Hello,

We rent laboratory automation to diagnostics and pharma labs, usually for a few months at a time. We need an enclosed three-arm liquid handling workstation on its own cabinet, 300 a year. Hirers are hard on equipment, and every unit is rolled to new sites, wiped down with disinfectant and handed to new people many times.

One arm pipettes with eight 1,000 µl disposable tips, 9 mm apart for plates and up to at least 34 mm apart for tubes. The second fills a whole 96-well plate at once, up to 450 µl a well, and should be convertible to 384 wells later. The third carries plates and tip boxes of up to 0.45 kg. Each arm should cover 800 mm along the deck and cross that in 1.5 s. At least eight fixed places for ANSI/SLAS labware (127.76 x 85.48 mm) must lie within reach of all three. Tips must enter a well within 0.5 mm of its centre. Our carriers run on a 25 mm grid.

The unit must fit a bay 1,850 mm wide, pass end first through a doorway 1,050 mm wide and 2,200 mm high, and weigh no more than 350 kg. It gets single-phase 230 V through a C19 cord. The limit is 1,500 W, and the drives must run on 24 V. Another device will dock behind the deck on the right; it needs a clear opening 240 mm wide and 300 mm high, from deck level up. Used tips, at least 50 litres of them, are collected inside.

While the machine runs, nobody may be able to reach the arms, and opening it must stop them. IEC 61010-1 applies. The seals of the eight-tip pipettor must be changeable on site with the arm in place.

Kind regards

---

**What loads the machine**

Liquid weighs little. The large forces come from pushing 96 tips on, holding the seals of many pistons, and stopping arms that move at 1 m/s. I allow 20 kg an arm, to be weighed. Accuracy and enclosure then decide the structure.

**Three arms on one beam**

A bridge held at both ends would need a second beam over the front opening, with rails set parallel to the rear ones. I size a cantilever first. The Y beam is a 30 x 180 mm extrusion, 667 mm long, with I of about 4·10⁶ mm⁴. A 150 N slide at 592 mm bends it by 150·592³/(3·70,000·4·10⁶) = 0.04 mm, so one rear beam will do.

All arms share its two size 15 rails, 220 mm apart. With buffers they take 136, 226 and 136 mm of the 1,398 mm between the end stops, which leaves 900 mm of travel each. They cannot pass one another, so the eight-tip arm is on the left, the 96-tip arm in the middle and the gripper on the right.

One fixed module 1.5 rack serves three pinions, where belts would need three long loops. Each 150 W geared servo gives 130 N, or 6.5 m/s² on 20 kg.

**Twist, not bending**

An arm of 196 N at about 0.35 m twists the X beam with 69 N m. As a closed 46 x 330 mm box with 4 mm walls it has J = 4·(42·326)²·4/736 = 4.1·10⁶ mm⁴. An open section with the same walls would have 736·4³/3 = 16,000. At mid-span the box turns 0.26 mrad, which is 0.13 mm at 500 mm reach. Rails lie on milled seats and shoulders, dowels set each Y beam square, and a magnetic scale measures X.

**Eight tips that spread**

Eight separate spread drives would crowd a 9 mm pitch, and in a scissor linkage the play adds up from joint to joint. I use one straight slotted lever. Each channel has a pin 24 mm below the last, so pins in line mean an even pitch, from 9 to 38 mm. Two belts move the first and last channels; each 50 W servo gives 57 N.

Each channel rises on a stainless rack rod. Its motor gives 0.2 N m on a 10 mm pinion radius, or 20 N, and a brake holds it. A 4.95 mm plunger with 56 mm stroke sweeps 19.244·56 = 1,078 µl, a full tip and 78 µl of blow-out air.

**Ninety-six wells now, 384 later**

Ninety-six large cylinders would fill a plate but close the way to 384. I use 384 pistons of 2.05 mm at 4.5 mm pitch. Over 40 mm each sweeps 132 µl, and a clamped adapter joins four to each cone: 528 µl. One moulded EPDM mat replaces 384 loose seals. The plunger drive's 900 N allow 2.3 N a piston.

Two self-locking actuators clamp the adapter with 1,600 N against 610 N from its gasket and 900 N from stripping tips. That leaves only 90 N, so the controller holds stripping to the plunger drive's rated force. A gasket 15 % stiffer would use this up: its force must be measured, and the gasket softened or the actuators enlarged if it is higher.

For head Z, a pinion of 10 mm radius would need 10.8 N m at the 1,080 N peak. A 5 mm ball screw gives 2π·0.32/0.005·0.9 = 360 N rated from a 0.32 N m servo.

**Carrying plates**

Two steel fingers run on one pinion between two racks: 0.2 N m at 5 mm radius gives 40 N, 20 N a finger. A 0.45 kg load then needs a friction coefficient of 4.4/40 = 0.11, which rubber pads should exceed. The wrist has 0.27·60/24 = 0.68 N m; the plate's inertia at 130 mm is only 0.0076 kg m². The lift has 70 N and a brake. Its column reaches z 1,907 at the top of its stroke, as do the eight rack rods, and that sets the machine's height.

**A deck that stands the tip force**

The deck is 8 mm aluminium segments on dowels, half of them 150 mm wide. Over the 564 mm between the beams' upper edges, 1,080 N would bend one by 9 mm. A 60 x 40 x 4 mm tube under each nest segment has 28 times the plate's stiffness.

Ten nests stand in two rows, five high and five low. The 96-tip head is wider than a segment, so the high row stands 4 mm aside. The head then passes a tip box there by 2.6 mm.

**Cabinet and enclosure**

The cabinet is welded from 40 x 40 x 2 mm steel tube. Its castors carry 120 kg each, so three can hold 350 kg; four feet take over at work. The front door is 6 mm polycarbonate on two gas springs. A strip behind its finger recess leaves a 4 mm gap. Until a device docks, a 2 mm aluminium cover on four screws shuts the opening at the rear.

**Processes for 300 a year**

Frames and skins are laser-cut and folded sheet, beams are sawn from extrusions, and precise pieces are milled or turned. The curved cover is vacuum formed in ABS, which suits a 1.6 m part at this volume better than an injection mould. Only the seal mat earns a closed mould. Sheets that span the machine have slotted holes with 1.5 mm of play. Rails, servos, ball screw, pump drives, switchgear and castors are bought.

**Power, cables and stopping**

A 24 V, 1,500 W supply stands under a shelf, away from spills. Rated currents add up to 44 A, or 1,056 W; uncapped peaks would reach 102 A, and the supply gives 125 A for 3 s. Chains feed X and Y, hanging loops feed Z. Two locks on the front door, one on each cabinet door, one at the docking opening and the button act on a safety relay: the controller brakes, and 0.5 s later two contactors cut the drives.

**Assembly and service**

The cabinet comes first, then base beams, deck, right side and X beam. The arms slide on from the left before that side closes, so taking an arm off together with its carriages means removing the left side frame and propping the X beam's end, which it carries. The service kit needs a prop for it, a 40 x 40 x 3 mm steel tube, which isn't in the model yet. With the rear panels off, it is to be screwed to their M4 threads in the rear beam and the X beam before the side frame goes. All three arms' 207 N m load it with 207,000·20/102,000 = 41 N/mm². In the rear beam, whose rows of threads are 82 mm apart, they pull on one M4 thread with 207,000/82 = 2,500 N; whether 6 mm of aluminium holds that has yet to be worked out. For the pump seals, one M2 screw frees the sensor; sensor, port tube and barrel then pull out by hand.

**Check against the brief**

- 300 a year: the processes suit it; not costed.
- Size: met, 1,658 wide, 947 deep and 1,979 mm high over screw heads.
- Mass: met on paper. The budget is 282 kg; adding up the pieces gives about 319 kg, to be weighed.
- Eight 1,000 µl tips, 9 to 34 mm: met, to 38 mm.
- 450 µl in 96 wells: met by swept volume, 528 µl. Seating tips with 11 N each at peak is to be tested. The seals' friction isn't known either: it must stay under 2.3 N a piston and leave enough force to strip the tips, or the plunger drive must grow.
- 384 wells: cylinders ready, but that adapter is still to be designed.
- 0.45 kg: met by grip force; pad friction to be tested.
- 800 mm in 1.5 s: met, 900 mm of travel and about 1 s, with the other arms aside.
- Eight shared places: met, ten. A tip box does block the 96-tip head at a plate right beside it in the same row, and can block the gripper's hand up to two places away, so the layout has to keep them apart.
- 0.5 mm at the well: to be tested. At 1,080 N the X beam twists by 2 mrad, which lifts the head by about 1 mm and shifts its tips sideways as they seat. A stiffer X beam, or a correction by the controller as the force builds up, must be settled before release.
- 25 mm grid: to be tested. The guides at the rear and the right keep the pitch, but carriers need a segment without racks or nests. Unscrewing a rack leaves them a plain one, 325 mm wide.
- 1,500 W: met with a cap. At rated load the drives take 1,056 W and standby at most 6 A or 144 W, together 1,200 W, which leaves 300 W for the supply's losses. Peaks of 0.3 s would reach 102 A or 2.4 kW, so the controller caps the total, supply losses included, at 1,500 W; crossings have about 0.5 s in hand for it.
- 24 V and C19 cord: met; the pumps' 12 V is made from the 24 V on the boards.
- Docking opening: met, 273 x 339 mm with its cover off.
- 50 litres: met by capacity, two 32-litre bins; how full they get before tips heap up under the chutes is to be tested.
- No access: met with the docking cover on. Left open, the docking opening would let a whole arm in, so a cover of 363 x 358 mm laps over all its edges. With a bin out, a hand fits up the larger chute. All three cabinet doors and the cover therefore have locks in the stop chain; emptying a bin halts a run. A docked device must fill the opening and carry an armature like the cover's; whether it keeps hands out is to be tested with each device.
- Stop on opening, IEC 61010-1: designed in, to be assessed.
- Seals on site: met. The plunger's O-ring has 0.4 mm of axial room, so small doses need testing.

For rental use, three more limits count. Acrylic crazes under alcohol, which labs use widely, so all clear parts, the racks' base plates included, are polycarbonate, hard-coated after cutting and bending; it is still to be tested with the labs' disinfectants. Securing the arms for transport is missed: they have no X or Y brakes, so each needs a lock on both axes. Where these locks grip, and how they are reached through the front door, has to be worked out. Safe rolling is missed too: the 50 mm castors want smooth floors, and one caught at a sill could tip this tall machine. Wheels of 100 mm would lift it by about 60 mm, for which the doorway leaves 221 mm, but the feet must grow as much and stay stiff. Both that and tipping must be worked out.

**Tipping over is still possible**

The model that follows has neither the transport locks nor the larger wheels. Both hold up its release, and so does the X beam's twist as tips are seated.

design.py (build123d, millimetres) builds the pieces and their assembly, and ends with product, the parts list, where each made piece names the folder of its shop programs. Its other words: bodies: what moves as one, the first standing still; joins: how the copies of a body hold; joints: a tree, each at 0 in the pose drawn; stops: copies that meet at the end of a range; loops: pins that close a linkage; couples: gears, screws, belts and cables; cables: drawn only; order: each copy with the way it comes from, and how far; show: about six seconds of the product at work; yearly: how many are made in a year; spec: the ratings, loads, sizes and flows of such a product; drives: what moves each axis; tools: tool points with their payload; tolerances: datums, sizes and fits that matter, by piece. Part 1 of 6:

FILE: design.py
"""Three-arm liquid handling workstation on its cabinet. x runs from the rear to the front, y from left to right, z up."""
import math
from collections import defaultdict, namedtuple
from contextlib import contextmanager
from itertools import cycle, repeat

from build123d import *


X, Y, Z = Vector(1, 0, 0), Vector(0, 1, 0), Vector(0, 0, 1)
HERE = Location()
SIDES = (-1, 1)

# ---------------------------------------------------------------- screws
PITCH = {2: 0.4, 2.5: 0.45, 3: 0.5, 4: 0.7, 5: 0.8, 6: 1, 8: 1.25, 10: 1.5, 12: 1.75}
CORE = {2: 1.6, 2.5: 2.05, 3: 2.5, 4: 3.3, 5: 4.2, 6: 5, 8: 6.8, 10: 8.5, 12: 10.2}
CLEAR = {2: 2.4, 2.5: 2.9, 3: 3.4, 4: 4.5, 5: 5.5, 6: 6.6, 8: 9}
SLOT_PLAY = 1.5  # of the screws in sheets that span the machine: over that width, laser and jig differ by up to 0.8
CAP_HEAD = {2: 3.8, 2.5: 4.5, 3: 5.5, 4: 7, 5: 8.5, 6: 10, 8: 13}
COUNTERBORE = {2: 4.5, 3: 6.5, 4: 8, 5: 10, 6: 11}
LEAD_IN = 0.5  # the chamfer at the mouth of a seat or a guide
STANDARD = {"Cap": "ISO4762", "Button": "ISO7380", "Countersunk": "ISO10642", "Pan": "ISO7045", "Set": "ISO4026"}
# A set of like screws: they bear at points, point along way, and pass grip before their thread begins to hold.
Screws = namedtuple("Screws", "head m length grip way points")


def grid(xs, ys, zs):
    xs, ys, zs = (v if isinstance(v, (list, tuple)) else [v] for v in (xs, ys, zs))
    return [(x, y, z) for x in xs for y in ys for z in zs]


def pair(half, middle=0):
    return [middle - half, middle + half]


def row(count, pitch, middle=0):
    return [middle + (k - (count - 1) / 2) * pitch for k in range(count)]


def facing(at, z_way, x_way=None):
    return Plane(origin=at, z_dir=z_way, x_dir=x_way).location


def moved(screws, places):
    """The screws at each of these places."""
    places = places if isinstance(places, list) else [places]
    way = (places[0] * Pos(screws.way)).position - places[0].position
    return screws._replace(way=way, points=[tuple((at * Pos(p)).position) for at in places for p in screws.points])


# ---------------------------------------------------------------- body
REAR, FRONT, HALF = 2, 782, 822  # faces of the structure, under the skins
SKIN = 2
CABINET_BOTTOM, CABINET_TOP, BEAM_TOP, DECK = 65, 752, 882, 890
PANE_TOP, FRAME_TOP, LID_TOP = 1385, 1930, 1977
SIDE_PLATE = 6
INNER = HALF - SIDE_PLATE

# ---------------------------------------------------------------- cabinet
TUBE, TUBE_WALL, TUBE_CORNER, STEEL = 40, 2, 3, 1.5  # tube frame and skins
CAB_REAR, CAB_FRONT = STEEL, 779
CAB_X = [CAB_REAR + TUBE / 2, CAB_FRONT - TUBE / 2]
CAB_Z = [CABINET_BOTTOM + STEEL + TUBE / 2, CABINET_TOP - STEEL - TUBE / 2]
SIDE_TUBE_Y, UPRIGHT_Y, MULLION_Y, FLOOR_TUBES = HALF - TUBE / 2, 762, -267, [-540, 0, 540]
UPRIGHT_LENGTH = CAB_Z[1] - CAB_Z[0] - TUBE
FLOOR_Z = CAB_Z[0] + TUBE / 2
STRIP_SEAMS, SEAM_GAP = (245, 720), 1.5
CABLE_OPENING = (80, 158, 100, 46)  # middle x, z, length, height
CASTOR_HEIGHT, CASTOR_X, CASTOR_Y, FOOT_Y, CORNER_PLATE = 70, [75, 705.5], 762, 640, 8
CASTOR_TRAIL, CASTOR_WHEEL, CASTOR_RACE, STEM = 22, 50, (36, 3.5), 100
SHELF_Z = 430
CAB_DOOR_WIDTH, CAB_DOOR_Z, CAB_DOOR_THICK, CAB_HINGE_Z = 490, (70, 746), 6, (191, 587)
CAB_HINGE_X, CAB_DOOR_EDGE, CAB_CAP = 787, 2.5, 21  # the edge and the round cap, from the hinge's pin
PULL_Y, PULL_Z = 430, 706
CAB_DOORS = [(-741, 1), (-246, 1), (741, -1)]  # y of the pin, and the way the door reaches from it
BACK_SHEET = 1
SUPPLY_AT, GEAR_Y = (60, -590, FLOOR_Z + SKIN), -420  # supply, safety relay, contactors and brake chopper stand under the shelf, out of the way of spills
RELAY, CONTACTOR, CHOPPER, GEAR_FOOT = (22.5, 98, 115), (45, 90, 95), (60, 90, 95), (122, 4)
RELAY_AT, *CONTACTORS_AT, CHOPPER_AT = SWITCHGEAR_AT = [Pos(x, GEAR_Y, FLOOR_Z + SKIN) for x in row(4, 110, 435)]
BIN, BIN_X, BIN_Y = (300, 220, 590, 2), 580, (-130, 240)  # under the chutes: length, width, height, wall
RIVET_NUT = (6, 6.9, 10)  # hole, head and length of the nuts in the tubes
EARTH_LUG, TOOTHED_WASHER = 0.8, 0.5  # their thickness; the washer bites into bare metal
EARTH_STACK = EARTH_LUG + TOOTHED_WASHER
STRIP_SCREWS = [Screws("Button", 4, 12, STEEL, Z, grid([30, 220, 280, 680, 750], 0, -TUBE / 2 - STEEL)), Screws("Button", 4, 12, STEEL, -Z, grid([220, 280, 680], 0, TUBE / 2 + STEEL))]
BASE_BOLTS = Screws("Cap", 6, 10, TUBE_WALL + STEEL, Z, grid([25, 760], 0, TUBE / 2 - TUBE_WALL))
BACK_SCREWS = Screws("Button", 4, 12, BACK_SHEET, X, grid(CAB_REAR - BACK_SHEET, row(4, 480), CAB_Z))
FLOOR_SCREWS = Screws("Button", 4, 12, SKIN, -Z, grid([230, 650], FLOOR_TUBES, FLOOR_Z + SKIN))
SHELF_SCREWS = [Screws("Button", 4, 12, STEEL, X * s, grid(x - s * (TUBE / 2 + STEEL), [-UPRIGHT_Y, MULLION_Y], SHELF_Z - 18)) for s, x in zip(SIDES, CAB_X)]
SUPPLY_SCREWS = Screws("Button", 4, 6, SKIN, Z, grid([20, 107], [20, 258], -SKIN))
GEAR_SCREWS = Screws("Button", 4, 8, GEAR_FOOT[1], -Z, grid(0, pair(55), GEAR_FOOT[1]))
CAB_HINGE_SCREWS = Screws("Button", 4, 12, STEEL, -Y, grid(CAB_X[1] - CAB_HINGE_X, 0.5, pair(12)))
EARTH_SCREWS = Screws("Button", 4, 12, EARTH_STACK, -Y, grid(CAB_X[0], MULLION_Y + TUBE / 2 + EARTH_STACK, pair(12, CAB_HINGE_Z[0])))
HOST_SOCKET = (150, -740, SHELF_Z - STEEL)
PULL_SCREWS = Screws("Button", 3, 10, CAB_DOOR_THICK, X, grid(CAB_FRONT - CAB_HINGE_X, pair(18, PULL_Y), PULL_Z))

# ---------------------------------------------------------------- frame
BASE_BEAM, BASE_WALL, BASE_PORTS, BASE_RIBS = (60, BEAM_TOP - CABINET_TOP), 3, pair(40, 817), [788, 870]
TAPPED_WALL = 6  # the walls and ribs of the frame's sections that screws go into
TRAY_LEDGE, TRAY_Z = 6, 837  # the beams' inner faces step back; the drip trays lie on the steps, and lift out when the segments are off
REAR_BEAM_X, DECK_BEAM_X, FRONT_BEAM_X = REAR + 30, 140, FRONT - 30
POST, POST_WALL, POST_CORNER = (58, 80), 3, 2
MID_POST_X, FRONT_POST_X, POST_Y = 273, FRONT - 29, INNER - 40
LINTEL, WINDOW_CORNER = 1287, 12
SILL_X = (DECK_BEAM_X + 30, FRONT_BEAM_X - 30)
BAR, BAR_Z = (14, 50), (PANE_TOP + 25, FRAME_TOP - 25)  # door header and top bars
BAR_X = (REAR + 7, FRONT - 7)
X_BEAM, X_BEAM_Z, X_WALL, X_PORTS = 48, (1405, 1735), 4, [1424, 1560, 1700]
X_RAIL_Z, X_RAIL_LENGTH, X_RACK_LENGTH, X_RACK_X, X_AXLE_Z = (1440, 1660), 1540, 1500, 57, 1742
X_MODULE, X_TEETH, X_RACK = 1.5, 17, 17
X_RADIUS = X_MODULE * X_TEETH / 2
X_LIMIT, X_BUFFER, X_BUFFER_Z, SCALE_Z = 699, (25, 20), 1624, 1510
BUFFER_BLOCK, BUFFER_PROUD = (20, 34, 26), 5  # a block carries each X buffer in line with the travel, its tip proud of the arm
X_SHOULDER, Y_SHOULDER = (7.5, 4, 3), (6, 3, 1.5)  # each rail lies on a milled shoulder: from its middle, width, height
CHAIN, CHAIN_RADIUS, CHAIN_END, CHAIN_RISE = 16, 50, 24, 11  # cable chains: section, bend, an end's length, the middle over an end's seat
TROUGH, CHAIN_LANES = (REAR, 56, 650, 20), (12, 29, 46)  # on the X beam: from x, to x, half length, height; each arm's lane
DIMPLE, DIMPLE_Z, DIMPLE_Y = (60, 2), 1468, row(5, 325)
HATCH = (311, 584, 889, 1228)  # for a device that docks behind the deck; until then a cover shuts it
HATCH_COVER, HATCH_SCREWS = (289, 652, 884, 1242), Screws("Button", 4, 12, SKIN, X, grid(-SKIN, [299, 642], [930, 1230]))
BUTTON_Z, BUTTON_THREAD = 822, 16
SILL_HOLE, BEAM_HOLE, SNAP_HOLE, SHELF_HOLE = 24, 9, 20, (MID_POST_X, -740, SHELF_Z)  # bushed cable ways
# Screws through the right side; the left side has their mirror image.
BEAM_SCREWS = Screws("Countersunk", 8, 25, SIDE_PLATE, -Y, grid([REAR_BEAM_X, DECK_BEAM_X, FRONT_BEAM_X], HALF, BASE_PORTS) + grid(25, HALF, X_PORTS))
SILL_SCREWS = Screws("Countersunk", 5, 12, SIDE_PLATE, -Y, grid([330, 580], HALF, 850))
BAR_SCREWS = Screws("Countersunk", 5, 16, SIDE_PLATE, -Y, grid(BAR_X, HALF, pair(17, BAR_Z[1])) + grid(BAR_X[1], HALF, pair(17, BAR_Z[0])))
PANEL_SCREWS = Screws("Button", 4, 6, SKIN, -Y, [(x, HALF + SKIN, z) for x, z in ((14, 1903), (386, 1903), (768, 1903), (768, 1750), (758, 1404), (386, 1404), (18, 1402))])
PANEL_REAR_SCREWS = Screws("Button", 4, 8, 2 * SKIN, X, grid(-SKIN, 809, [1414, 1660]))
PANEL_TOP_SCREW = Screws("Button", 4, 12, 2 * SKIN, X, grid(-SKIN, 809, 1903))
PANE = 4
PANE_SCREW = Screws("Button", 5, 10, PANE, -Y, grid(19, HALF + PANE, 1362))
PANE_POST_SCREWS = Screws("Button", 5, 16, PANE + SIDE_PLATE, -Y, grid([MID_POST_X, FRONT_POST_X], HALF + PANE, [905, 1362]))
SILL_RIBS, SILL_RIB = pair(13, 357) + pair(13, 657), (4, 9, 4)  # across the left sill: thickness, height at the pane and at the deck
CORNER_Y, CORNER_TOP = INNER - POST[1], 906  # bands and panes are bent round the front posts; the seam between them there
BAND_SCREWS = Screws("Button", 4, 6, SKIN, -Y, grid([217, 381, 640], HALF + SKIN, [768, 868]))
BAND_PLATE = (365, 764, 3)  # the extra plate on the left band: from x, to x, thickness
BAND_PLATE_SCREWS = Screws("Button", 4, 10, SKIN + 3, Y, grid([381, 640], -HALF - SKIN - 3, [768, 868]))
TRIM_SCREWS = Screws("Button", 4, 10, 2 * SKIN, -X, grid(FRONT + 2 * SKIN, -INNER + 8, BASE_RIBS))
HOOD_BRACKET_Z = (1560, 1830)
HOOD_SCREWS = Screws("Cap", 4, 8, 3, Y, grid([742, 762], INNER - 3, HOOD_BRACKET_Z))
CHEEK_SCREWS, INSERT = Screws("Cap", 4, 8, 3, Y, grid([802, 830], INNER - 3, HOOD_BRACKET_Z)), (5.6, 4.7, 6)  # into brass inserts: their hole, length, and its depth
LOWER_REAR_SCREWS = Screws("Button", 4, 8, SKIN, X, grid(0, pair(731) + pair(243), BASE_RIBS[1]) + grid(0, pair(722) + row(3, 243), BASE_RIBS[0]))
DECK_EARTH_SCREW = Screws("Button", 4, 8, EARTH_STACK, -X, grid(DECK_BEAM_X + BASE_BEAM[0] / 2 + EARTH_STACK, -200, BASE_RIBS[0]))
REAR_EDGE_SCREWS = Screws("Button", 3, 8, SKIN, X, grid(0, HALF - SIDE_PLATE / 2, [762, 872, 1298, 1335]))
UPPER_REAR_SCREWS = Screws("Button", 4, 6, SKIN, X, grid(0, row(5, 364), [1414, 1587]))
SLOT_SCREWS, REAR_SLOT = Screws("Button", 4, 6, SKIN, X, grid(0, pair(752), 1583)), (18, 5.5)
REAR_SEAM = 1893  # between the upper rear panel and the strip over it
REAR_LIP, HANGER_Y, HANGER_Z, HANGER = (735, 14), 774, 1362, 3  # the lower rear panel's lip: half length, depth; the slots by which it hangs
HANGER_PIN = Screws("Cap", 5, 6, 0, X, grid(REAR, 0, HANGER_Z + 6))
HANGER_SCREWS = Screws("Button", 4, 8, HANGER, Z, grid(REAR + 16, pair(6), X_BEAM_Z[0] - HANGER))
HANGERS = [Pos(0, y, 0) for y in pair(HANGER_Y)]
DIMPLE_SCREWS = Screws("Button", 5, 8, SKIN, X, grid(DIMPLE[1], DIMPLE_Y, DIMPLE_Z))
TOP_REAR_SCREWS = Screws("Button", 4, 10, SKIN, X, grid(0, row(3, 302) + pair(390) + pair(773), 1903))
LID_SHEET, LID_X, LID_RIM, LID_POST = 1.5, (-11, 773), 1909, 45
LID_SCREWS = Screws("Button", 4, 8, LID_SHEET + TOOTHED_WASHER, -Z, grid(BAR_X[0], row(3, 740), LID_TOP))
FRONT_BAND_SCREWS = Screws("Button", 3, 8, SKIN, -Z, grid(770, row(4, 475), BEAM_TOP + SKIN))
X_RAIL_SCREWS = Screws("Cap", 4, 16, 9.7, -Z, grid(row(13, 120), 0, 9.7))
X_RACK_SCREWS = Screws("Cap", 5, 20, 11, -X, grid(X_RACK_X + 11, row(7, 240), X_AXLE_Z - X_RADIUS - 9))
X_RAILS = [facing((X_BEAM, 0, z), X, Y) for z in X_RAIL_Z]
BUFFER_SCREWS = Screws("Cap", 5, 30, 20.5, -Z, grid(0, pair(10), 20.5))
CHAIN_SCREWS = Screws("Button", 3, 8, 3, -Z, grid(pair(6), 0, 3))
TROUGH_SCREWS = Screws("Button", 3, 8, STEEL, -Z, grid(sum(CHAIN_LANES[:2]) / 2, [-630, -400, 630], X_BEAM_Z[1] + STEEL))
BUFFER_AT = facing((BUFFER_BLOCK[0] / 2, 0, 14), X)


def buffer_place(x, tip, z, out, s):
    """A buffer block on the face at x, whose buffer points to side s and ends at y = tip."""
    return facing((x, tip - s * (X_BUFFER[1] + BUFFER_BLOCK[0] / 2), z), out, Y * s)


END_BLOCKS = [buffer_place(X_BEAM, s * X_LIMIT, X_BUFFER_Z, X, -s) for s in SIDES]

# ---------------------------------------------------------------- curved cover
HOOD_AXIS, HOOD_RADIUS, HOOD_WALL, HOOD_BACK = (406, 1762), 530, 3, 785
HOOD_TOP, HOOD_BROW = 1932, 1917  # z at its back edge and where the top meets the arc
CHEEK = 8
RIB_Z, RIB_WIDTH, RIB_DEPTH, RIB_ROUND = row(6, 15, 1860), 11, 1.8, 10
VISOR = (690, 1802, 1638)  # the dark window: half width, top, bottom
FIELD_AXIS, FIELD_RADIUS, FIELD_SHEET, FIELD_TIP = (310, 1770), 605, 2, 38  # the sunken white field; it runs out to a point at its left
STEP_AT, STEP_SLOPES = (HOOD_BACK, 30, 1392), (0.9, 0.207)  # the sweep is a plane that rises toward the front and the right
STEP = Plane(origin=STEP_AT, x_dir=(0, 1, STEP_SLOPES[1]), z_dir=(-STEP_SLOPES[0], -STEP_SLOPES[1], 1))


def on_step(x, y):
    return Vector(x, y, STEP_AT[2] + STEP_SLOPES[0] * (x - STEP_AT[0]) + STEP_SLOPES[1] * (y - STEP_AT[1]))


LIGHT_ENDS = (on_step(911, 618), on_step(919, 810))
LIGHT_AT = facing((LIGHT_ENDS[0] + LIGHT_ENDS[1]) / 2, -STEP.z_dir, LIGHT_ENDS[1] - LIGHT_ENDS[0])

# ---------------------------------------------------------------- door and screen
DOOR_HALF, DOOR_Z, DOOR_X = 733, (898, 1374), (779, 785)  # the fingers lift it by its lower edge, 14 over the band
DOOR_PIN, DOOR_HINGE_Y, DOOR_OPEN = (790, 1380), row(4, 460), 105
DOOR_GUARD, GUARD_Z = (15, 2), (888, 913, 925)  # behind that edge a strip shuts the finger recess: depth, wall; its foot, step and top
# The gas springs stand rod down and pass their dead centre 12 degrees from shut: the door falls shut from 25 degrees, and stays up above that.
SPRING_Y, SPRING_POST, SPRING_DOOR = 727, (752, 1054), (766, 1310)
DOOR_BAR_Y, DOOR_BAR, DOOR_HOLE = 713, 10, 5.5  # wide holes let the pane grow with heat
HINGE_SCREWS = Screws("Cap", 4, 12, 4, Z, grid(BAR_X[1] - DOOR_PIN[0], pair(13), PANE_TOP - 4 - DOOR_PIN[1]))
LEAF_SCREWS = Screws("Button", 4, 10, 6, X, grid(DOOR_X[0] - DOOR_PIN[0], pair(10), -24))
DOOR_BAR_SCREWS = Screws("Button", 4, 12, 6, -X, grid(DOOR_X[1], 0, row(3, 132, 1192)))
PIVOT_SCREW = Screws("Button", 4, 20, 12.2, -Z, [(0, 0, 12.2)])
LOCK_AT, ARMATURE, ARMATURE_Y = (760, 950), (6, 14, 40), 725
ARMATURE_SCREWS = Screws("Button", 4, 12, 6, -X, grid(DOOR_X[1], 0, pair(12, LOCK_AT[1])))
LOCK_SCREWS = Screws("Cap", 3, 20, 16, Y, grid(LOCK_AT[0], INNER - POST[1] - 16, pair(12, LOCK_AT[1])))
# The same locks guard the cabinet's doors and the hatch. There a lock's place is the middle of its armature's back; x points out of the machine, and y to what carries the lock.
LOCK_HOME, LOCK_BACK = Pos(-DOOR_X[0], 0, -LOCK_AT[1]), Pos(748 - DOOR_X[0], 0, 0)
GUARD_LOCK_SCREWS = moved(LOCK_SCREWS, Pos(-DOOR_X[0], -LOCK_SCREWS.points[0][1] - LOCK_SCREWS.grip / 2, -LOCK_AT[1]))
CATCH_SCREWS = moved(ARMATURE_SCREWS, LOCK_HOME)
CAB_LOCK_REACH = 300  # from the hinge's pin, clear of the bins' way out
CAB_LOCK = Pos(CAB_FRONT - CAB_HINGE_X, CAB_LOCK_REACH, CAB_Z[1] - TUBE / 2 - LOCK_SCREWS.grip / 2) * Rot(90, 0, 0)
CAB_LOCKS = [Pos(CAB_HINGE_X, y + (s - 1) * CAB_LOCK_REACH, 0) * CAB_LOCK for y, s in CAB_DOORS]
HATCH_LOCK, HATCH_LEAD = facing((0, 620, DECK + LOCK_SCREWS.grip / 2), -Y, -X), (74, 620, DECK)
HATCH_CATCH_SCREWS = Screws("Button", 4, 8, SKIN, -X, grid(SKIN, 0, pair(12)))
SCREEN_PIN, SCREEN, SCREEN_OPEN = (793, -410, 868), (300, 205, 14), 60
SCREEN_SCREWS = Screws("Button", 4, 12, 3 + SKIN, -X, grid(FRONT + SKIN + 3, pair(110, SCREEN_PIN[1]), SCREEN_PIN[2]))


def door_point(angle):
    """Where the gas spring's eye on the door lies when the door is open by that angle."""
    a, dx, dz = math.radians(angle), SPRING_DOOR[0] - DOOR_PIN[0], SPRING_DOOR[1] - DOOR_PIN[1]
    return DOOR_PIN[0] + dx * math.cos(a) - dz * math.sin(a), DOOR_PIN[1] + dx * math.sin(a) + dz * math.cos(a)


SPRING_SHUT, SPRING_OPEN = (math.dist(SPRING_POST, door_point(a)) for a in (0, DOOR_OPEN))
SPRING_SHORTEST = math.dist(SPRING_POST, DOOR_PIN) - math.dist(SPRING_DOOR, DOOR_PIN)
GLAND = 186  # from the tube's eye

# ---------------------------------------------------------------- deck
GRID = 25
TICKS, TICK_Z = row(57, GRID, -10), (870, 878)  # the grid's scale on the front band
SEGMENT, SEGMENT_X, DECK_THICK = 6 * GRID, (134, 762), DECK - BEAM_TOP
DECK_LEFT, FILLER_SEGMENT, RACK_SEGMENT, SIDE_SEGMENT = -735, 5 * GRID, 13 * GRID, 95
# From the left. The pipettor serves the left rack and the gripper the right one; every nest lies within the reach of both.
LAYOUT = [("Filler", FILLER_SEGMENT), ("Rack", RACK_SEGMENT), ("Waste", SEGMENT), ("High", SEGMENT), ("Tip", SEGMENT), ("Head waste", SEGMENT), ("Rack", RACK_SEGMENT), ("Side", SIDE_SEGMENT)]
SEGMENTS_AT = [Pos(0, DECK_LEFT + sum(w for _, w in LAYOUT[:k]) + width / 2, 0) for k, (_, width) in enumerate(LAYOUT)]
SEGMENT_Y = {kind: at.position.Y for (kind, _), at in zip(LAYOUT, SEGMENTS_AT)}
SIDE_TONGUE = (316, 716, INNER - 2 - SEGMENT_Y["Side"])  # the side segment reaches over the sill, between the posts: from x, to x, to y
SITES = row(5, 92, 380)
NEST_Y = {"High": -4, "Tip": 0}  # the head is wider than a segment: the high nests stand aside, so that it comes down past them to the low ones
BOX_SITES, PLATE_SITE = {"Tip": range(5), "High": [3]}, 1  # the nests that hold a tip box; the high nest that holds a plate
# A flat rack is a clear plate under two barred frames, one behind the other; each of a frame's three lanes takes a plate or tray lengthwise.
RACK_X, RACK_PLATE, RACK_BAY, RACK_LANE, RACK_BAR, RACK_TIE = 447, (550, 8), 272, 104, (8, 6), (12, 3)  # plate: length, thickness; bar and cross tie: width, height
RACK_WIDTH, RACK_LANES, RACK_NOTCHES, RACK_NOTCH = 3 * RACK_LANE + RACK_BAR[0], row(3, RACK_LANE), (-76, 108), 7
RACK_BAYS = [Pos(x, 0, DECK + RACK_PLATE[1]) for x in pair(RACK_BAY / 2 + 1, RACK_X)]
MICROPLATE = (85.48, 127.76, 14.35)  # ANSI/SLAS 1-2004 and 2-2004
NEST, LOW_NEST, HIGH_NEST = (91.5, 136), 7, 61
POCKET, LUG, LUG_SLOPE = (86, 128.4), 5, (3, 30)  # between the lugs; their height; their lead-in: depth, and degrees from upright
RISER = (130, 90, 4, 2)  # width, length, wall, corner
# A tray of tips lies on its box's rim, between the tabs, and its catches sit in the T slots. With the head's cones 9 deep in the tips, the clamp frame is 4 over the tabs.
TIP_BOX, BOX_SHEET, BOX_TAB = (*MICROPLATE[:2], 100), 1, (44, 8)
T_BAR, T_STEM, BOX_HOLES = (36, 5), (10, 20), (4, 30, 72)  # the T slot: width, and depth under the rim; the holes: diameter, x, z
RIB, RIB_X = (60, 40, 4, 2), (SILL_X[0] + 4, SILL_X[1] - 4)  # the tube under the nests: width, height, wall, corner
CHUTE, HEAD_CHUTE, CHUTE_Z = (80, 40), (80, 120), (705, 1030)  # they reach down to the bins
CHUTE_X, HOLDER_X = 575, row(3, 82, 362)
# Each scanner looks to the right, at a reflector post, and reads what the gripper holds between the two. It is a wedge, thick at the rear.
SCANNER, SCANNER_NOSE, SCANNER_FACE, SCANNER_PLINTH = (110, 62, 168), 28, 14, (96, 22, 12)  # its thickness at the front; the window's face, from the screws
SCANNER_WINDOW = (18, 48, 26, 112, 2)  # from x, to x, from z, to z, thickness
SCANNER_X, SCANNER_Y = 691, {"High": -43, "Tip": 43}  # the head comes down behind them to the front nests
SCANNER_LEAD_X = 670  # where their leads run under the deck
REFLECTOR, REFLECTOR_FOOT = (20, 88), (40, 20, 9)  # the post: width, height; its foot: width, depth, height
REFLECTORS = {kind: Pos(SCANNER_X + sum(SCANNER_WINDOW[:2]) / 2, y, DECK) for kind, y in (("Tip", -55), ("Head waste", 25))}
TRAY, LONG_TRAY, SHORT_TRAY, TRAY_Y = (25, 2, 22), 500, 360, (-485, -5, 485)  # under the deck's seams: depth, wall, rim
DECK_PIN, SEGMENT_PINS = (6, 12), [(143, 35, BEAM_TOP), (750, -35, BEAM_TOP)]  # a segment stands on two dowels, in a hole and a slot
DECK_PINS = [tuple((at * Pos(p)).position) for at in SEGMENTS_AT for p in SEGMENT_PINS]
SEGMENT_SCREWS = Screws("Countersunk", 4, 16, DECK_THICK, -Z, grid([p[0] for p in SEGMENT_PINS], 0, DECK))
EXTENSION_SCREWS = Screws("Countersunk", 4, 16, DECK_THICK, -Z, grid(REAR_BEAM_X, row(6, 300), DECK))
EXTENSION_HOLES = grid(46, row(5, 300), DECK) + grid(72, row(6, 300), DECK)  # for the pins of devices
NEST_SCREWS = Screws("Countersunk", 4, 12, LOW_NEST, -Z, grid(0, pair(40), LOW_NEST))
RISER_SCREWS = Screws("Countersunk", 4, 12, DECK_THICK, Z, grid(0, pair(40), -DECK_THICK))
RACK_SCREWS = Screws("Button", 4, 20, RACK_TIE[1] + RACK_PLATE[1], -Z, grid(pair((RACK_BAY - RACK_TIE[0]) / 2), RACK_LANES, RACK_TIE[1]))
RIB_SCREWS = Screws("Countersunk", 4, 12, DECK_THICK, -Z, grid([sum(RIB_X) / 2, *pair(242, sum(RIB_X) / 2), *pair(262, sum(RIB_X) / 2)], 0, DECK))
CHUTE_SCREWS = Screws("Button", 4, 8, SKIN, -Z, grid(pair(49), 0, SKIN))
HOLDER_SCREWS = Screws("Button", 4, 8, STEEL, -Z, grid(0, pair(14), STEEL))
SCANNER_SCREWS = Screws("Cap", 4, 16, DECK_THICK, Z, grid(pair(28), 0, -DECK_THICK))
REFLECTOR_SCREWS = Screws("Button", 4, 8, STEEL, -Z, grid(pair(13), 12, STEEL))
COMB_SCREWS = Screws("Button", 3, 8, 2, -Z, grid(0, pair(2 * GRID), 2))
SIDE_COMB_SCREWS = COMB_SCREWS._replace(points=grid(0, pair(1.5 * GRID) + pair(6.5 * GRID), 2))
REAR_COMBS = [Pos(108, DECK_LEFT + (k + 0.5) * SEGMENT, DECK) for k in range(10)]  # on the segments' grid
SIDE_COMB, SIDE_GUIDES = Pos(508, 50, DECK) * Rot(0, 0, 90), 15

# ---------------------------------------------------------------- what the three arms share
# An arm's origin is the middle of its beam's rail face
ARM_ROOT, ARM_Z, ARM_PLATE = 88, 1495, 12
PIPETTOR_Y, HEAD_Y, GRIPPER_Y = -365, 222, 597
NARROW, WIDE = -96, -186  # left edge of the carriage plate
ARMS = {"pipettor": (PIPETTOR_Y, NARROW), "head arm": (HEAD_Y, WIDE), "gripper": (GRIPPER_Y, NARROW)}
ARM_AT = {arm: Pos(ARM_ROOT, y, ARM_Z) for arm, (y, left) in ARMS.items()}
Y_BEAM, Y_PORTS = (667, 30, 180), pair(20) + pair(58)
Y_RAIL_Z, Y_RAIL_LENGTH, Y_RAIL_X = [-74, -42, 42, 74], 660, 334
RAIL_TOP, CARRIAGE = 13, 34.7  # size 12 profile rail: height over the carriage, and its length
ARM_FRONT, COVER_Z, COVER_HALF, COVER_SHEET = 677, 30, 274, 1
BELT_Y, BELT_Z, BELT_WIDTH, BELT_PITCH, PULLEY_TEETH, PULLEY_X, IDLER_X = 13, 101, 10, 2, 30, 24, 648
PULLEY_RADIUS = BELT_PITCH * PULLEY_TEETH / (2 * math.pi)
BELT_BACK, JAW_FACE, CLAMP_Z = 3.05, 3.8, (95, 114)
JAW_GROOVE, JAW_GROOVES = (BELT_WIDTH + 1, 1.3, 0.6), row(13, BELT_PITCH)
MOUNT_Z = (116, 121)
STOP, Y_BUFFER = (20, 12.5), (15, 15)
STOP_CORE, STOP_COLLAR = 8, (11, 2)  # a lift stop is struck from the side, so its sleeve sits on a steel pin
ROOT_DOWELS, DOWEL = grid(0, 24.5, pair(70)), 4  # they set the Y beam square on its carriage plate
X_MOTOR_AT = (0, 9.5, X_AXLE_Z - ARM_Z)
BOARD, BOARD_X, BOARD_Z, CARRIER_TOP = (120, 80, 1.6), row(3, 170, 415), 162, 210  # 50 between the boards, for the plugs
# A driver board's bus and servo sockets lie on their sides at its ends, so that plugs and cables run along the beam, 12 clear of the slide.
BUS_IN, BUS_OUT = grid(pair(43.5), -18, 9)
SERVO_SOCKETS, GEAR_SOCKETS, PUMP_SOCKETS = grid(-50, [22, 4], 5.5), grid(row(3, 26), 34, 8), grid(row(3, 26), -34.5, 8)
BUS_PEGS, SERVO_PEGS, ARM_PEGS, PEG = (10.05, 8.55), (5.82, 2.35), (3.18, 13.72), 3  # a socket's pegs: ahead of its pins, and to each side; their hole
ARM_SOCKETS, SMALL_SOCKETS = grid(row(3, 32, 10), -22.5, 15), grid(row(6, 17), 32, 8)  # on the main board
USB_SOCKET, CONTROL_SOCKET, MAIN_TERMINALS = (-47, 22, 8), (-18, -8, 10), grid(-46, [-24, -9], 10)
ARM_FUSES = [(x - 3, y - 12.2, 0) for x, y, _ in ARM_SOCKETS]
UNDERSIDE = Pos(0, 2 * BELT_Y, 0) * Rot(180, 0, 0)  # the pipettor's second belt drive hangs under the beam
MAIN_CARRIER, CARRIER_END = Pos(36, -740 - BOARD_X[1], X_BEAM_Z[1] - Y_BEAM[2] / 2) * Rot(0, 0, 90), 605
TOW, X_TOW_Y, Y_TOW_X, Y_TOW_BACK, Y_LANE = 2, -34, (-28, 10), -11, 11  # the steel arms that draw the chains
X_CHAIN_SPARE, Y_CHAIN_SPARE = 452, 272  # a chain's length besides its bend: half the travel
Y_CHAIN_END = facing((322, Y_LANE, CARRIER_TOP), Z, X)
Y_TOW_END = facing((Y_TOW_X[0] + 1 + CHAIN_END / 2, Y_LANE, CARRIER_TOP + 2 * CHAIN_RADIUS), Z, X)
Y_RAILS = [facing((Y_RAIL_X, 0, z), -Y, X) for z in Y_RAIL_Z]
Y_RAIL_SCREWS = Screws("Cap", 3, 8, 3.5, -Z, grid(row(7, 100), 0, 3.5))
X_CARRIAGE_SCREWS = Screws("Cap", 4, 12, 7.5, -Z, grid(pair(13), pair(13), 28 + 7.5))
CARRIAGE_SCREWS = Screws("Cap", 3, 8, 5, -Z, grid(pair(7.5), pair(10), RAIL_TOP + 5))
ROOT_SCREWS = Screws("Cap", 6, 20, 5.5, X, grid(-5.5, 15, Y_PORTS))
CAP_SCREWS = Screws("Countersunk", 6, 25, ARM_FRONT - Y_BEAM[0], -X, grid(ARM_FRONT, 15, pair(58)))
X_MOTOR_SCREWS = Screws("Cap", 4, 12, 5, Z, grid(pair(16.25), pair(16.25), -5))
Y_MOTOR_SCREWS = Screws("Cap", 3, 10, 5, -Z, grid(pair(9.2), pair(9.2), 5))
MOUNT_SCREWS = Screws("Cap", 4, 35, 31, -Z, grid(pair(19.8, PULLEY_X), BELT_Y, MOUNT_Z[1]))
TENSION_SCREWS = Screws("Button", 4, 8, 4, -Z, grid([IDLER_X - 30, IDLER_X - 18], BELT_Y, 94))
IDLER_SCREW = Screws("Cap", 4, 20, 14, -Z, grid(IDLER_X, BELT_Y, 108))
CARRIER_SCREWS = Screws("Button", 4, 6, STEEL, -Z, grid(pair(170, BOARD_X[1] - 10), 15, 90 + STEEL))
MAIN_CARRIER_SCREWS = CARRIER_SCREWS._replace(points=grid(pair(45, BOARD_X[1]), 15, 90 + STEEL))
X_TOW_SCREWS = Screws("Button", 4, 10, TOW, -X, grid(TOW, X_TOW_Y, [150, 180]))
BOARD_SCREWS = Screws("Pan", 3, 6, BOARD[2], -Z, grid(pair(55), pair(35), BOARD[2]))
READER_SCREWS = Screws("Cap", 3, 12, ARM_PLATE - 4, -X, grid(-4, pair(10, -35), SCALE_Z - ARM_Z))
JAW_SCREWS = Screws("Cap", 3, 8, 3, -Y, grid(pair(6), JAW_FACE + 3, 110))
BLOCK_SCREWS = JAW_SCREWS._replace(length=25, grip=JAW_FACE + 3 + RAIL_TOP)
Y_TOW_SCREWS = Screws("Button", 3, 8, TOW, Y, grid(pair(6), Y_TOW_BACK - TOW, 110))
SMALL_MOTOR = 64  # its length with gearbox, brake and encoder
SMALL_MOTOR_SCREWS = Screws("Pan", 2, 4, 1.5, -Z, grid(pair(6.5), 0, 1.5))
Y_MOTOR_AT = facing((PULLEY_X, BELT_Y, MOUNT_Z[1]), -Z, X)
X_MOTOR = facing(X_MOTOR_AT, -X, Y)


def x_carriages(left):
    spots = [(left + 32, X_RAIL_Z[1]), (-2, X_RAIL_Z[1]), (-22, X_RAIL_Z[0])] + [(left + 32, X_RAIL_Z[0])] * (left == WIDE)
    return [facing((X_BEAM - ARM_ROOT, y, z - ARM_Z), X, Y) for y, z in spots]


def arm_blocks(left):
    return [buffer_place(-ARM_PLATE, edge + s * BUFFER_PROUD, X_BUFFER_Z - ARM_Z, -X, s) for s, edge in zip(SIDES, (left, Y_BEAM[1]))]


def x_travel(k):
    """The least and the greatest y of an arm, with the others pushed aside."""
    lefts = [left for y, left in ARMS.values()]
    widths = [Y_BEAM[1] - left + 2 * BUFFER_PROUD for left in lefts]
    return -X_LIMIT + sum(widths[:k]) - lefts[k] + BUFFER_PROUD, X_LIMIT - sum(widths[k + 1:]) - Y_BEAM[1] - BUFFER_PROUD


X_CHAIN_ENDS = [facing((x, sum(x_travel(k)) / 2 + X_TOW_Y, X_BEAM_Z[1] + STEEL), Z, Y) for k, x in enumerate(CHAIN_LANES)]
X_TOW_ENDS = [facing((x - ARM_ROOT, X_TOW_Y, X_BEAM_Z[1] + STEEL + 2 * CHAIN_RADIUS - ARM_Z), Z, Y) for x in CHAIN_LANES]
X_CHAIN_SCREWS = moved(CHAIN_SCREWS._replace(length=10, grip=CHAIN_SCREWS.grip + STEEL), X_CHAIN_ENDS)


def cover_screws(y, way):
    return Screws("Button", 3, 8, COVER_SHEET, way, grid(-6, y, pair(110, COVER_Z)) + grid(ARM_FRONT - 5, y, row(3, 160, COVER_Z)))


def both_cover_screws(left):
    return [cover_screws(left - COVER_SHEET, Y), cover_screws(Y_BEAM[1] + COVER_SHEET, -Y)]


# ---------------------------------------------------------------- eight-channel pipettor
CHANNELS, TIP_PITCH, WIDEST_PITCH = 8, 9, 38
BLADE, BLADE_Y, BLADE_HALF, WEB, GUIDE = 8.6, -30, 98, 1.5, 8
BUFFER_POST, BUFFER_POST_AT = 20, facing((-BLADE / 2, -21.5, 0), -X)  # a hexagon spacer carries an end channel's buffer
CHANNEL_END = BLADE / 2 + BUFFER_POST + Y_BUFFER[1]
FIRST_CHANNEL, CHANNEL_TRAVEL = 340, (CHANNEL_END, Y_BEAM[0] - CHANNEL_END - (CHANNELS - 1) * TIP_PITCH)  # x on the arm
# Each channel has a pin on its motor's level, one step under the last. One straight lever holds all pins in line, and so at an even pitch.
LEVER_STEP, LEVER, LEVER_SLOT, LEVER_PLAY, LEVER_PIVOT, BOSS_Y = 24, (20, 3), 4, 0.25, 5, (-69, -61.5)
Z_MOTOR_Z, Z_MOTOR_Y = row(CHANNELS, -LEVER_STEP), -50
BLADE_RAILS, BLADE_SCREW_X = [Y_RAIL_Z[k] for k in (2, 0, 3, 1)], -0.6  # every fourth channel shares a rail
FINE, Z_TEETH = 0.5, 40  # module of the small racks and gears
ROD, ROD_CORNER, ROD_Y, ROD_Z, TIP_Y = (5, 10), 1.2, -35.5, (100, 692), -45.5
ROD_PLAY = 0.03  # in its guides, which are milled to suit each lot of bar
ROD_GROOVE = 2  # the pump's lead lies in the rod's back
CONE_Z, CONE_TRAVEL, CHANNELS_UP = 994, (915, 1215), 150  # the channels cross the deck lifted
# A pump's origin is the end of its cone.
CONE, BARREL_TOP, HOLDER_TOP, SPIGOT, PLUNGER, PUMP_STROKE, PUMP_Y = 12, 72, 104, (7, 8), 4.95, 56, -12
PLUNGER_TIP = 22  # close to the barrel's floor, so that the plunger draws a full tip and its blow-out air without leaving its seal
CONE_TAPER = [(1.9, 0), (2.2, 0.6), (2.3, 2), (2.3, 6), (2.6, 6.4), (2.7, 8), (2.7, CONE)]  # two short bands, so that a push of 4 frees a tip
CONE_STUD, CONE_RING, CONE_RELIEF, CONE_FILTER = (4, 5), (3, 0.7), 1.2, (2, 3)  # thread and length, O-ring, its room, filter plug
YOKE, YOKE_SEAT, PUMP_NUT, PUMP_MOTOR, PUMP_LEDGE = 6, 4, (4.8, 5), (8, 36), 8
SENSOR_Y, SENSOR_Z, LEAD_Z = (23, 40), (70, 94), 93.5
# Every joint of a pump's air room has an O-ring. With the sensor's screw out, sensor, port tube and barrel pull out by hand, and the rod's screw and the plunger's seal lie free.
PORT_AT, PORT, PORT_SEAT = (0, 2.7, 76.5), (3, 1.2, 24.3), 3.05  # the tube from the barrel to the sensor: outside, bore, length
PORT_NOSE, PORT_RING, PORT_GLANDS, PORT_GROOVE = (2, 0.8), (1.9, 0.7), (2.4, 22.3), (1.9, 1)  # its end in the barrel; its O-rings, their places, their grooves
BARREL_RING, BARREL_GLAND, BARREL_GROOVE = (6, 0.5), 73.4, (6.2, 0.7)  # the spigot's O-ring, its place, its groove
ROD_PINS = [ARM_Z - BLADE_HALF - GUIDE - CONE_TRAVEL[1] - 1, ARM_Z + BLADE_HALF + GUIDE - CONE_TRAVEL[0] + 1]
ROCKER_PLATE, ROCKER_FLOOR, ROCKER_BUSH = 10, 5, (6, 4, 9, 1.5)  # bracket and rocker; the floor under the motor; outside, length and flange
ROCKER_AT, ROCKER_ARM, ROCKER_SWING = (ROCKER_FLOOR - ROCKER_PLATE - BLADE / 2, -80, -225), 164, 9
ROCKER_X = (-ROCKER_FLOOR - ROCKER_BUSH[3] - ROCKER_PLATE, -ROCKER_FLOOR - ROCKER_BUSH[3])
ROCKER_PIN, EJECT_LIP, EJECT_Z = (6, 70), (9, 1.2, 6.2), 1099.5  # the lip's notches swing in round the cones when these are at that height
SHOULDER, SHORT_SHOULDER, LONG_SHOULDER, SPOT_FACE = 7.5, LEVER[1] + 2 * LEVER_PLAY, 12, 0.4
CLAMP_REACH = 30
GUIDE_SCREWS = Screws("Button", 3, 14, GUIDE, -Z, grid(0, pair(4, -21.5), BLADE_HALF + GUIDE))
CLAMP_SCREWS = Screws("Button", 3, 22, CLAMP_Z[1] - BLADE_HALF, -Z, grid(0, pair(4, -21.5), CLAMP_Z[1]))
ROD_SCREW = Screws("Cap", 3, 16, 9, Z, grid(0, ROD_Y - TIP_Y, ROD_Z[0] - 9))
SENSOR_SCREW = Screws("Cap", 2, 20, 14.5, -Y, grid(0, SENSOR_Y[0] + 14.5, 88))
ROCKER_BRACKET_SCREWS = Screws("Cap", 4, 16, ROCKER_PLATE, X, grid(-BLADE / 2 - ROCKER_PLATE, -21.5, [Y_RAIL_Z[0], -50]))
ROCKER_MOTOR_SCREWS = Screws("Pan", 2, 6, 3, -Z, grid(pair(6.5), 0, 3))

EJECT_SCREWS = Screws("Cap", 3, 16, ROCKER_PLATE, X, grid(ROCKER_X[0], 0.5, pair(4, 7.5 - ROCKER_ARM)))
FLIP = Rot(0, 180, 0)


def blade_screws(k):
    return Screws("Countersunk", 3, 20, -RAIL_TOP - BLADE_Y, Y, grid(BLADE_SCREW_X, BLADE_Y, pair(10, BLADE_RAILS[k])))


def z_motor(k):
    return facing((BLADE / 2, Z_MOTOR_Y, Z_MOTOR_Z[k]), -X, Z)


# ---------------------------------------------------------------- multichannel head
HEAD_X, Y_PLATE = 472, (-23, -13)
HEAD_TOP, HEAD_TRAVEL, HEAD_CENTRE = 1206, (1071, 1371), -73
HEAD_PLATE, HEAD_RAIL_X, HEAD_RAIL_LENGTH, HEAD_RAIL_Z = (60, -105, 315), 48, 410, 105
BALL_SCREW_Y, BALL_LEAD, HEAD_MOTOR_Y, BRACKET_TOP, SCREW_SEAT = -44, 5, -150, 335, 26
# The head's origin is the middle of its top.
HEAD, HEAD_SHEET, TOP_PLATE, HEAD_GRIP = (132, 175, 119), 1.5, 8, 3
COLUMN, COLUMN_Y, COLUMN_LENGTH = (56, 124), (-43, 37), 439
COLUMN_PORTS = [(-20, -35), (20, -35), (-31, 0), (31, 0)]
SLIDE_Z, NUT_BLOCK_Z, SLIDE_EDGE = (350, 410), (350, 370), HEAD_RAIL_X - 13.5
BLOCK_TOP, SEAL_PLATE, PISTON_PLATE, DRIVE_PLATE, HEAD_STROKE = -71, 4, 6, 8, 40
# The 384 piston seals are moulded as one mat: a greased ring grips each piston, and the seal plate squeezes it by 15 % onto its cylinder's mouth.
SEAL_MAT, SEAL_RING, SEAL_RECESS = (73.6, 109.6, 1), (1.9, 3.4, 2), (74, 110, 1.7)  # the web; a ring's bore, outside and height; their room in the block
STRIP_STROKE = 4  # the pistons' travel past zero, which pushes the tips off
PISTON_SEAT = BLOCK_TOP + SEAL_PLATE + STRIP_STROKE + PISTON_PLATE
PISTON, PISTON_HEAD, PISTON_PITCH = (2.05, 57), (3.2, 1.2), 4.5  # ANSI/SLAS 4-2004, 384 wells
PISTON_HOLE, PISTON_TIGHT, CYLINDER_BORE = 2.1, 0.02, 2.35  # each piston is pressed into a reamed hole, so it has no end play to spoil a small dose
PISTONS = [(x, y) for x in row(16, PISTON_PITCH) for y in row(24, PISTON_PITCH)]
PISTON_FIELD = (92, 114, 8)
CONES = [(x, y) for x in row(8, TIP_PITCH) for y in row(12, TIP_PITCH)]
HEAD_POSTS = [(x, y) for x in pair(52) for y in pair(48)]
ADAPTER, CLAMP_FRAME, CLAMP_Y, CLAMP_STROKE = (96, 126, 11), 6, 73, 6
# The clamp's 1600 N keep the adapter on the block against the gasket's 610 N and the 900 N with which the plunger can strip the tips.
CLAMP_CASE, CLAMP_ROD = (40, 24, 70), 10
GASKET, GASKET_RECESS, GASKET_PORT = (73.5, 109.5, 2), 1.75, 7.5
POST_BUSH, PLUNGER_STUD = (10, 9.5, 15, 1), 6  # outside, length, flange and its thickness; the thread in the drive plate
ADAPTER_BOTTOM = -HEAD[2] - ADAPTER[2]
STRIPPER, STRIPPER_SCREWS, EJECTORS = (94, 110, 3), grid(pair(42.5), pair(45), ADAPTER_BOTTOM - STRIP_STROKE), grid(pair(41), pair(20), PISTON_SEAT)
ADAPTER_PINS = [(-25, -59.5), (25, 59.5)]
HEAD_CARRIAGES = [facing((x, 0, z), -Y, X) for x in pair(42) for z in pair(Y_RAIL_Z[3])]
HEAD_RAILS = [facing((x, Y_PLATE[0], HEAD_RAIL_Z), -Y, Z) for x in pair(HEAD_RAIL_X)]
HEAD_SLIDES = [facing((x, Y_PLATE[0] - HEAD_CENTRE, z), -Y, Z) for x in pair(HEAD_RAIL_X) for z in SLIDE_Z]
HEAD_RAIL_SCREWS = Screws("Cap", 3, 8, 3.5, -Z, grid(row(5, 100), 0, 3.5))
BRACKET_SCREWS = Screws("Cap", 5, 30, BRACKET_TOP - HEAD_PLATE[2], -Z, grid(row(4, 16), -18, BRACKET_TOP))
BRACKET_DOWELS = grid(pair(16), -18, HEAD_PLATE[2])  # they set the bearings over the nut
MOTOR_PLATE_SCREWS = Screws("Cap", 4, 12, 4, -Z, grid(pair(22), pair(12, BALL_SCREW_Y - 4), BRACKET_TOP + 4))
HEAD_MOTOR_SCREWS = Screws("Cap", 4, 10, 4, -Z, grid(pair(16.25), pair(16.25), 4))
NUT_SCREWS = Screws("Cap", 4, 16, 10, -Z, grid(pair(11.3), pair(11.3, BALL_SCREW_Y - HEAD_CENTRE), NUT_BLOCK_Z[1] + 10))
NUT_BLOCK_SCREWS = [Screws("Cap", 4, 10, 3, X * -s, grid(s * COLUMN[0] / 2, [13, 25], sum(NUT_BLOCK_Z) / 2)) for s in SIDES]
COLUMN_SCREWS = Screws("Countersunk", 5, 20, TOP_PLATE, Z, [(x, y, -TOP_PLATE) for x, y in COLUMN_PORTS])
PLUNGER_MOTOR_SCREWS = Screws("Countersunk", 3, 12, TOP_PLATE, Z, grid(pair(15.5), pair(15.5), -TOP_PLATE))
POST_TOP_SCREWS = Screws("Countersunk", 4, 16, TOP_PLATE, -Z, [(x, y, 0) for x, y in HEAD_POSTS])
FIELD_SCREW_Y = [0, *pair(32), *pair(50)]
SEAL_SCREWS = Screws("Countersunk", 3, 10, SEAL_PLATE, -Z, grid(pair(40), FIELD_SCREW_Y, BLOCK_TOP + SEAL_PLATE))
PISTON_PLATE_SCREWS = Screws("Countersunk", 3, 12, PISTON_PLATE, Z, grid(pair(40), FIELD_SCREW_Y, PISTON_SEAT - PISTON_PLATE))
ACTUATOR_SCREWS = Screws("Countersunk", 4, 16, TOP_PLATE, -Z, grid(pair(14), 0, 0))
CLAMP_FRAME_SCREWS = Screws("Countersunk", 5, 16, CLAMP_FRAME, Z, grid(0, 0, ADAPTER_BOTTOM - CLAMP_FRAME))
HEAD_COVER_SCREWS = [Screws("Button", 3, 8, HEAD_SHEET, Y * -s, grid([20, 52], s * HEAD[1] / 2, -TOP_PLATE / 2 - 0.5)) for s in SIDES]
GRIP_SCREWS = Screws("Countersunk", 3, 10, HEAD_GRIP + HEAD_SHEET, -X, grid(HEAD[0] / 2 + HEAD_GRIP, pair(18), -TOP_PLATE / 2 - 0.5))
HEAD_MOTOR_AT = Pos(0, HEAD_MOTOR_Y, BRACKET_TOP)
HALF_TURN = Rot(0, 0, 180)

# ---------------------------------------------------------------- gripper
GRIPPER_X, WRIST_AT, WRIST_Z, WRIST_TRAVEL = 430, (-15, -31), 1228, (1005, 1340)
GRIPPER_EDGES = (-52, 46)  # of its slide plate
LIFT_MODULE, LIFT_TEETH, LIFT_X, LIFT_RACK_Z = 1, 20, 20, (145, 500)
LIFT_CARRIAGE_Z = 42
# The gripper's origin is the wrist's axis, at the underside of its housing.
WRIST_TEETH = (60, 24)
WRIST_MOTOR_Y = -FINE * sum(WRIST_TEETH) / 2
WRIST_HOUSING, WRIST_LID, LIFT_COLUMN, LIFT_WALL, LIFT_TOP = 30, 6, 32, 4, 567
WRIST_BEARING, WRIST_BEARING_Z, WRIST_SEAT = (25, 37, 7), (0, 11), 36.98  # 6805 in an N7 seat
WRIST_JOURNALS, HOME_RADIUS = (25.01, 22.06), 12.7  # the ground seats of the bearings and the gear; where the magnet passes the sensor
LIFT_STOPS = [ARM_Z - LIFT_CARRIAGE_Z - CARRIAGE / 2 - WRIST_TRAVEL[1] - STOP[0] / 2, ARM_Z + LIFT_CARRIAGE_Z + CARRIAGE / 2 - WRIST_TRAVEL[0] + STOP[0] / 2]
LIFT_RAIL_LENGTH = 453
HAND, HAND_TOP, HAND_CEILING, HAND_POCKET = (98, 64, 34.5), -5, -30, (92, 59)
HAND_NECK, HAND_SHOULDER, HAND_BEVEL, HAND_CORNER = 48, -18, 4, (11.5, 7, 8)  # a round neck on a flat body with bevelled shoulders and clipped corners
HAND_FLUTES, HAND_FLUTE = row(4, 8), (9, 1)  # down each end: diameter, depth
READER, READER_AT = (30, 22, 20), (0, 41, -59.5)  # the barcode reader hangs behind the hand and looks between the fingers; the middle of its top
GRIP_TEETH, GRIP_RAIL_Y, GRIP_MOTOR_Z = 20, 18.5, HAND_CEILING + 1.5
GRIP_HUB, GRIP_PINION_AT = (8, 4.3), 7.3  # the pinion's hub passes between the racks; where its teeth begin on the shaft
FINGER, PAD, OPENING, OPENINGS = 6, 2, 90, (75, 135)
# Two pads a finger, either side of the plate's middle. The heel's is thinner by what the finger splays, so that at 20 N each bears 7 N or more.
GRIP_POINT, PAD_SPAN, PAD_LENGTH, HEEL_PAD = -130, 56, 8, 1.5
SLIDER, SLIDER_Z, SLIDER_CARRIAGE = OPENINGS[0] + 2 * PAD, (-47, -40), -54
FINGER_STEP, FINGER_DROP, FINGER_TIP = -38, -108, -165
GRIPPER_CARRIAGES = [facing((x, 0, z), -Y, X) for x in pair(28) for z in pair(Y_RAIL_Z[3])]
LIFT_CARRIAGES = [facing((WRIST_AT[0], Y_PLATE[0] - RAIL_TOP, z), Y, Z) for z in pair(LIFT_CARRIAGE_Z)]
LIFT_RAIL = facing((0, WRIST_MOTOR_Y + LIFT_COLUMN / 2, sum(LIFT_STOPS) / 2), Y, Z)
LIFT_MOTOR_AT = facing((LIFT_X, Y_PLATE[0] - 32, 0), -Y, Z)
GRIP_RAILS = [facing((0, s * GRIP_RAIL_Y, HAND_CEILING), -Z, X * -s) for s in SIDES]
GRIP_MOTOR_AT = facing((0, 0, GRIP_MOTOR_Z), -Z, X)
WRIST_MOTOR_AT = facing((0, WRIST_MOTOR_Y, WRIST_HOUSING + WRIST_LID), -Z, X)
LIFT_RAIL_SCREWS = Screws("Cap", 3, 8, 3.5, -Z, grid(row(5, 100), 0, 3.5))
LIFT_MOTOR_SCREWS = Screws("Cap", 4, 12, 5, Z, grid(pair(13), pair(13), -37))
LIFT_RACK_SCREWS = Screws("Cap", 3, 10, 6.5, Y, grid(LIFT_COLUMN / 2 + 3.8, -35.5, row(4, 110, sum(LIFT_RACK_Z) / 2)))
LIFT_COLUMN_SCREWS = Screws("Cap", 3, 12, 2.5, Z, grid(pair(12), pair(12, WRIST_MOTOR_Y), WRIST_HOUSING + 3.5))
WRIST_MOTOR_SCREWS = Screws("Cap", 2, 6, 3.5, -Z, grid(pair(8.5), 0, 3.5))
WRIST_LID_SCREWS = Screws("Cap", 3, 12, WRIST_LID, -Z, grid(pair(20), [-33, 19], WRIST_HOUSING + WRIST_LID))
HAND_SCREWS = Screws("Cap", 3, 10, 6.5, Z, grid(pair(18), pair(6), HAND_TOP - 6.5))
GRIP_RAIL_SCREWS = Screws("Cap", 3, 8, 3, -Z, grid([-40, 20, 40], 0, 3))
SLIDER_SCREWS = Screws("Cap", 3, 6, 3.5, Z, grid(pair(8, SLIDER_CARRIAGE), pair(7.5, -GRIP_RAIL_Y), SLIDER_Z[1] - 3.5))
FINGER_SCREWS = Screws("Cap", 3, 12, FINGER, -X, grid(FINGER, [-21, -11], sum(SLIDER_Z) / 2))
READER_BRACKET_SCREWS = Screws("Button", 3, 8, STEEL, -Y, grid(pair(9), HAND[1] / 2 + STEEL, HAND_CEILING + 4))
PLATE_READER_SCREWS = Screws("Button", 3, 8, STEEL, -Z, grid(pair(9), READER_AT[1], READER_AT[2] + STEEL))


# ================================================================ features, for use inside BuildPart and BuildSketch
CUT = Mode.SUBTRACT
STANDING = (Align.CENTER, Align.CENTER, Align.MIN)


def block(x0, x1, y0, y1, z0, z1, mode=Mode.ADD):
    with Locations(((x0 + x1) / 2, (y0 + y1) / 2, (z0 + z1) / 2)):
        Box(abs(x1 - x0), abs(y1 - y0), abs(z1 - z0), mode=mode)


def rect(x0, x1, y0, y1, mode=Mode.ADD, r=0):
    with Locations(((x0 + x1) / 2, (y0 + y1) / 2)):
        RectangleRounded(abs(x1 - x0), abs(y1 - y0), r, mode=mode) if r else Rectangle(abs(x1 - x0), abs(y1 - y0), mode=mode)


def discs(d, spots, mode=Mode.ADD):
    with Locations(*spots):
        Circle(d / 2, mode=mode)


def outline(points, mode=Mode.ADD):
    """A polygon; a third number rounds that corner."""
    face = Face(Wire.make_polygon([p[:2] for p in points]))
    for p in points:
        if len(p) > 2:
            face = face.fillet_2d(p[2], [face.vertices().sort_by_distance((p[0], p[1], 0))[0]])
    add(face if face.normal_at().Z > 0 else -face, mode=mode)


def rounds(d, points, way, length, mode=Mode.ADD):
    with Locations(*[facing(p, way) for p in points]):
        Cylinder(d / 2, length, align=STANDING, mode=mode)


def holes(d, points, way, depth):
    rounds(d, points, way, depth, CUT)


def lead_in(d, points, way, size):
    """A chamfer of 45 degrees at the mouths of these bores."""
    with Locations(*[facing(p, way) for p in points]):
        Cone(d / 2 + size, d / 2, size, align=STANDING, mode=CUT)


def turned(profile):
    """Revolves a half section (radius, z) about z."""
    with BuildSketch(Plane.XZ) as half:
        outline(profile)
    revolve(half.sketch, Axis.Z)


def sided(screws, side):
    """The screws of the right side, or their mirror image on the left."""
    return screws._replace(way=Vector(screws.way.X, side * screws.way.Y, screws.way.Z), points=[(x, side * y, z) for x, y, z in screws.points])


def some(screws, test):
    return screws._replace(points=[p for p in screws.points if test(*p)])


def clearance(screws, sunk=0):
    """Clearance holes, countersunk for such heads, or counterbored by sunk."""
    holes(CLEAR[screws.m], screws.points, screws.way, screws.grip)
    if screws.head == "Countersunk":
        with Locations(*[facing(p, screws.way) for p in screws.points]):
            Cone(1.12 * screws.m, screws.m / 2, 0.62 * screws.m, align=STANDING, mode=CUT)
    if sunk:
        holes(COUNTERBORE[screws.m], screws.points, -screws.way, sunk)


def screw_slots(*rows):
    """Clearance slots along y, short enough for the heads to cover them."""
    for screws in rows:
        with BuildSketch(*[Plane(p, Y, screws.way) for p in screws.points]) as slots:
            SlotCenterToCenter(SLOT_PLAY, CLEAR[screws.m])
        extrude(slots.sketch, screws.grip, dir=screws.way, mode=CUT)


def tapped(m, points, way, depth):
    """Blind tapped holes: the drill goes three pitches deeper than the thread."""
    holes(m, points, way, depth)
    holes(CORE[m], points, way, depth + 3 * PITCH[m])


def mouths(screws):
    return [Vector(p) + screws.way * screws.grip for p in screws.points]


def thread(screws, wall=0):
    """The tapped holes that these screws go into: through a wall, or blind."""
    if wall:
        holes(screws.m, mouths(screws), screws.way, wall)
    else:
        tapped(screws.m, mouths(screws), screws.way, math.ceil(2 * (screws.length - screws.grip + 1.5 * PITCH[screws.m])) / 2)


def nut_holes(points, way):
    """Holes through a tube's wall for rivet nuts, sunk for their heads."""
    hole, head, _ = RIVET_NUT
    holes(hole, points, way, TUBE_WALL)
    lead_in(hole, points, way, (head - hole) / 2)


def sold_thread(screws):
    """The tapped holes of a bought unit."""
    holes(screws.m, mouths(screws), screws.way, screws.length - screws.grip + 1)
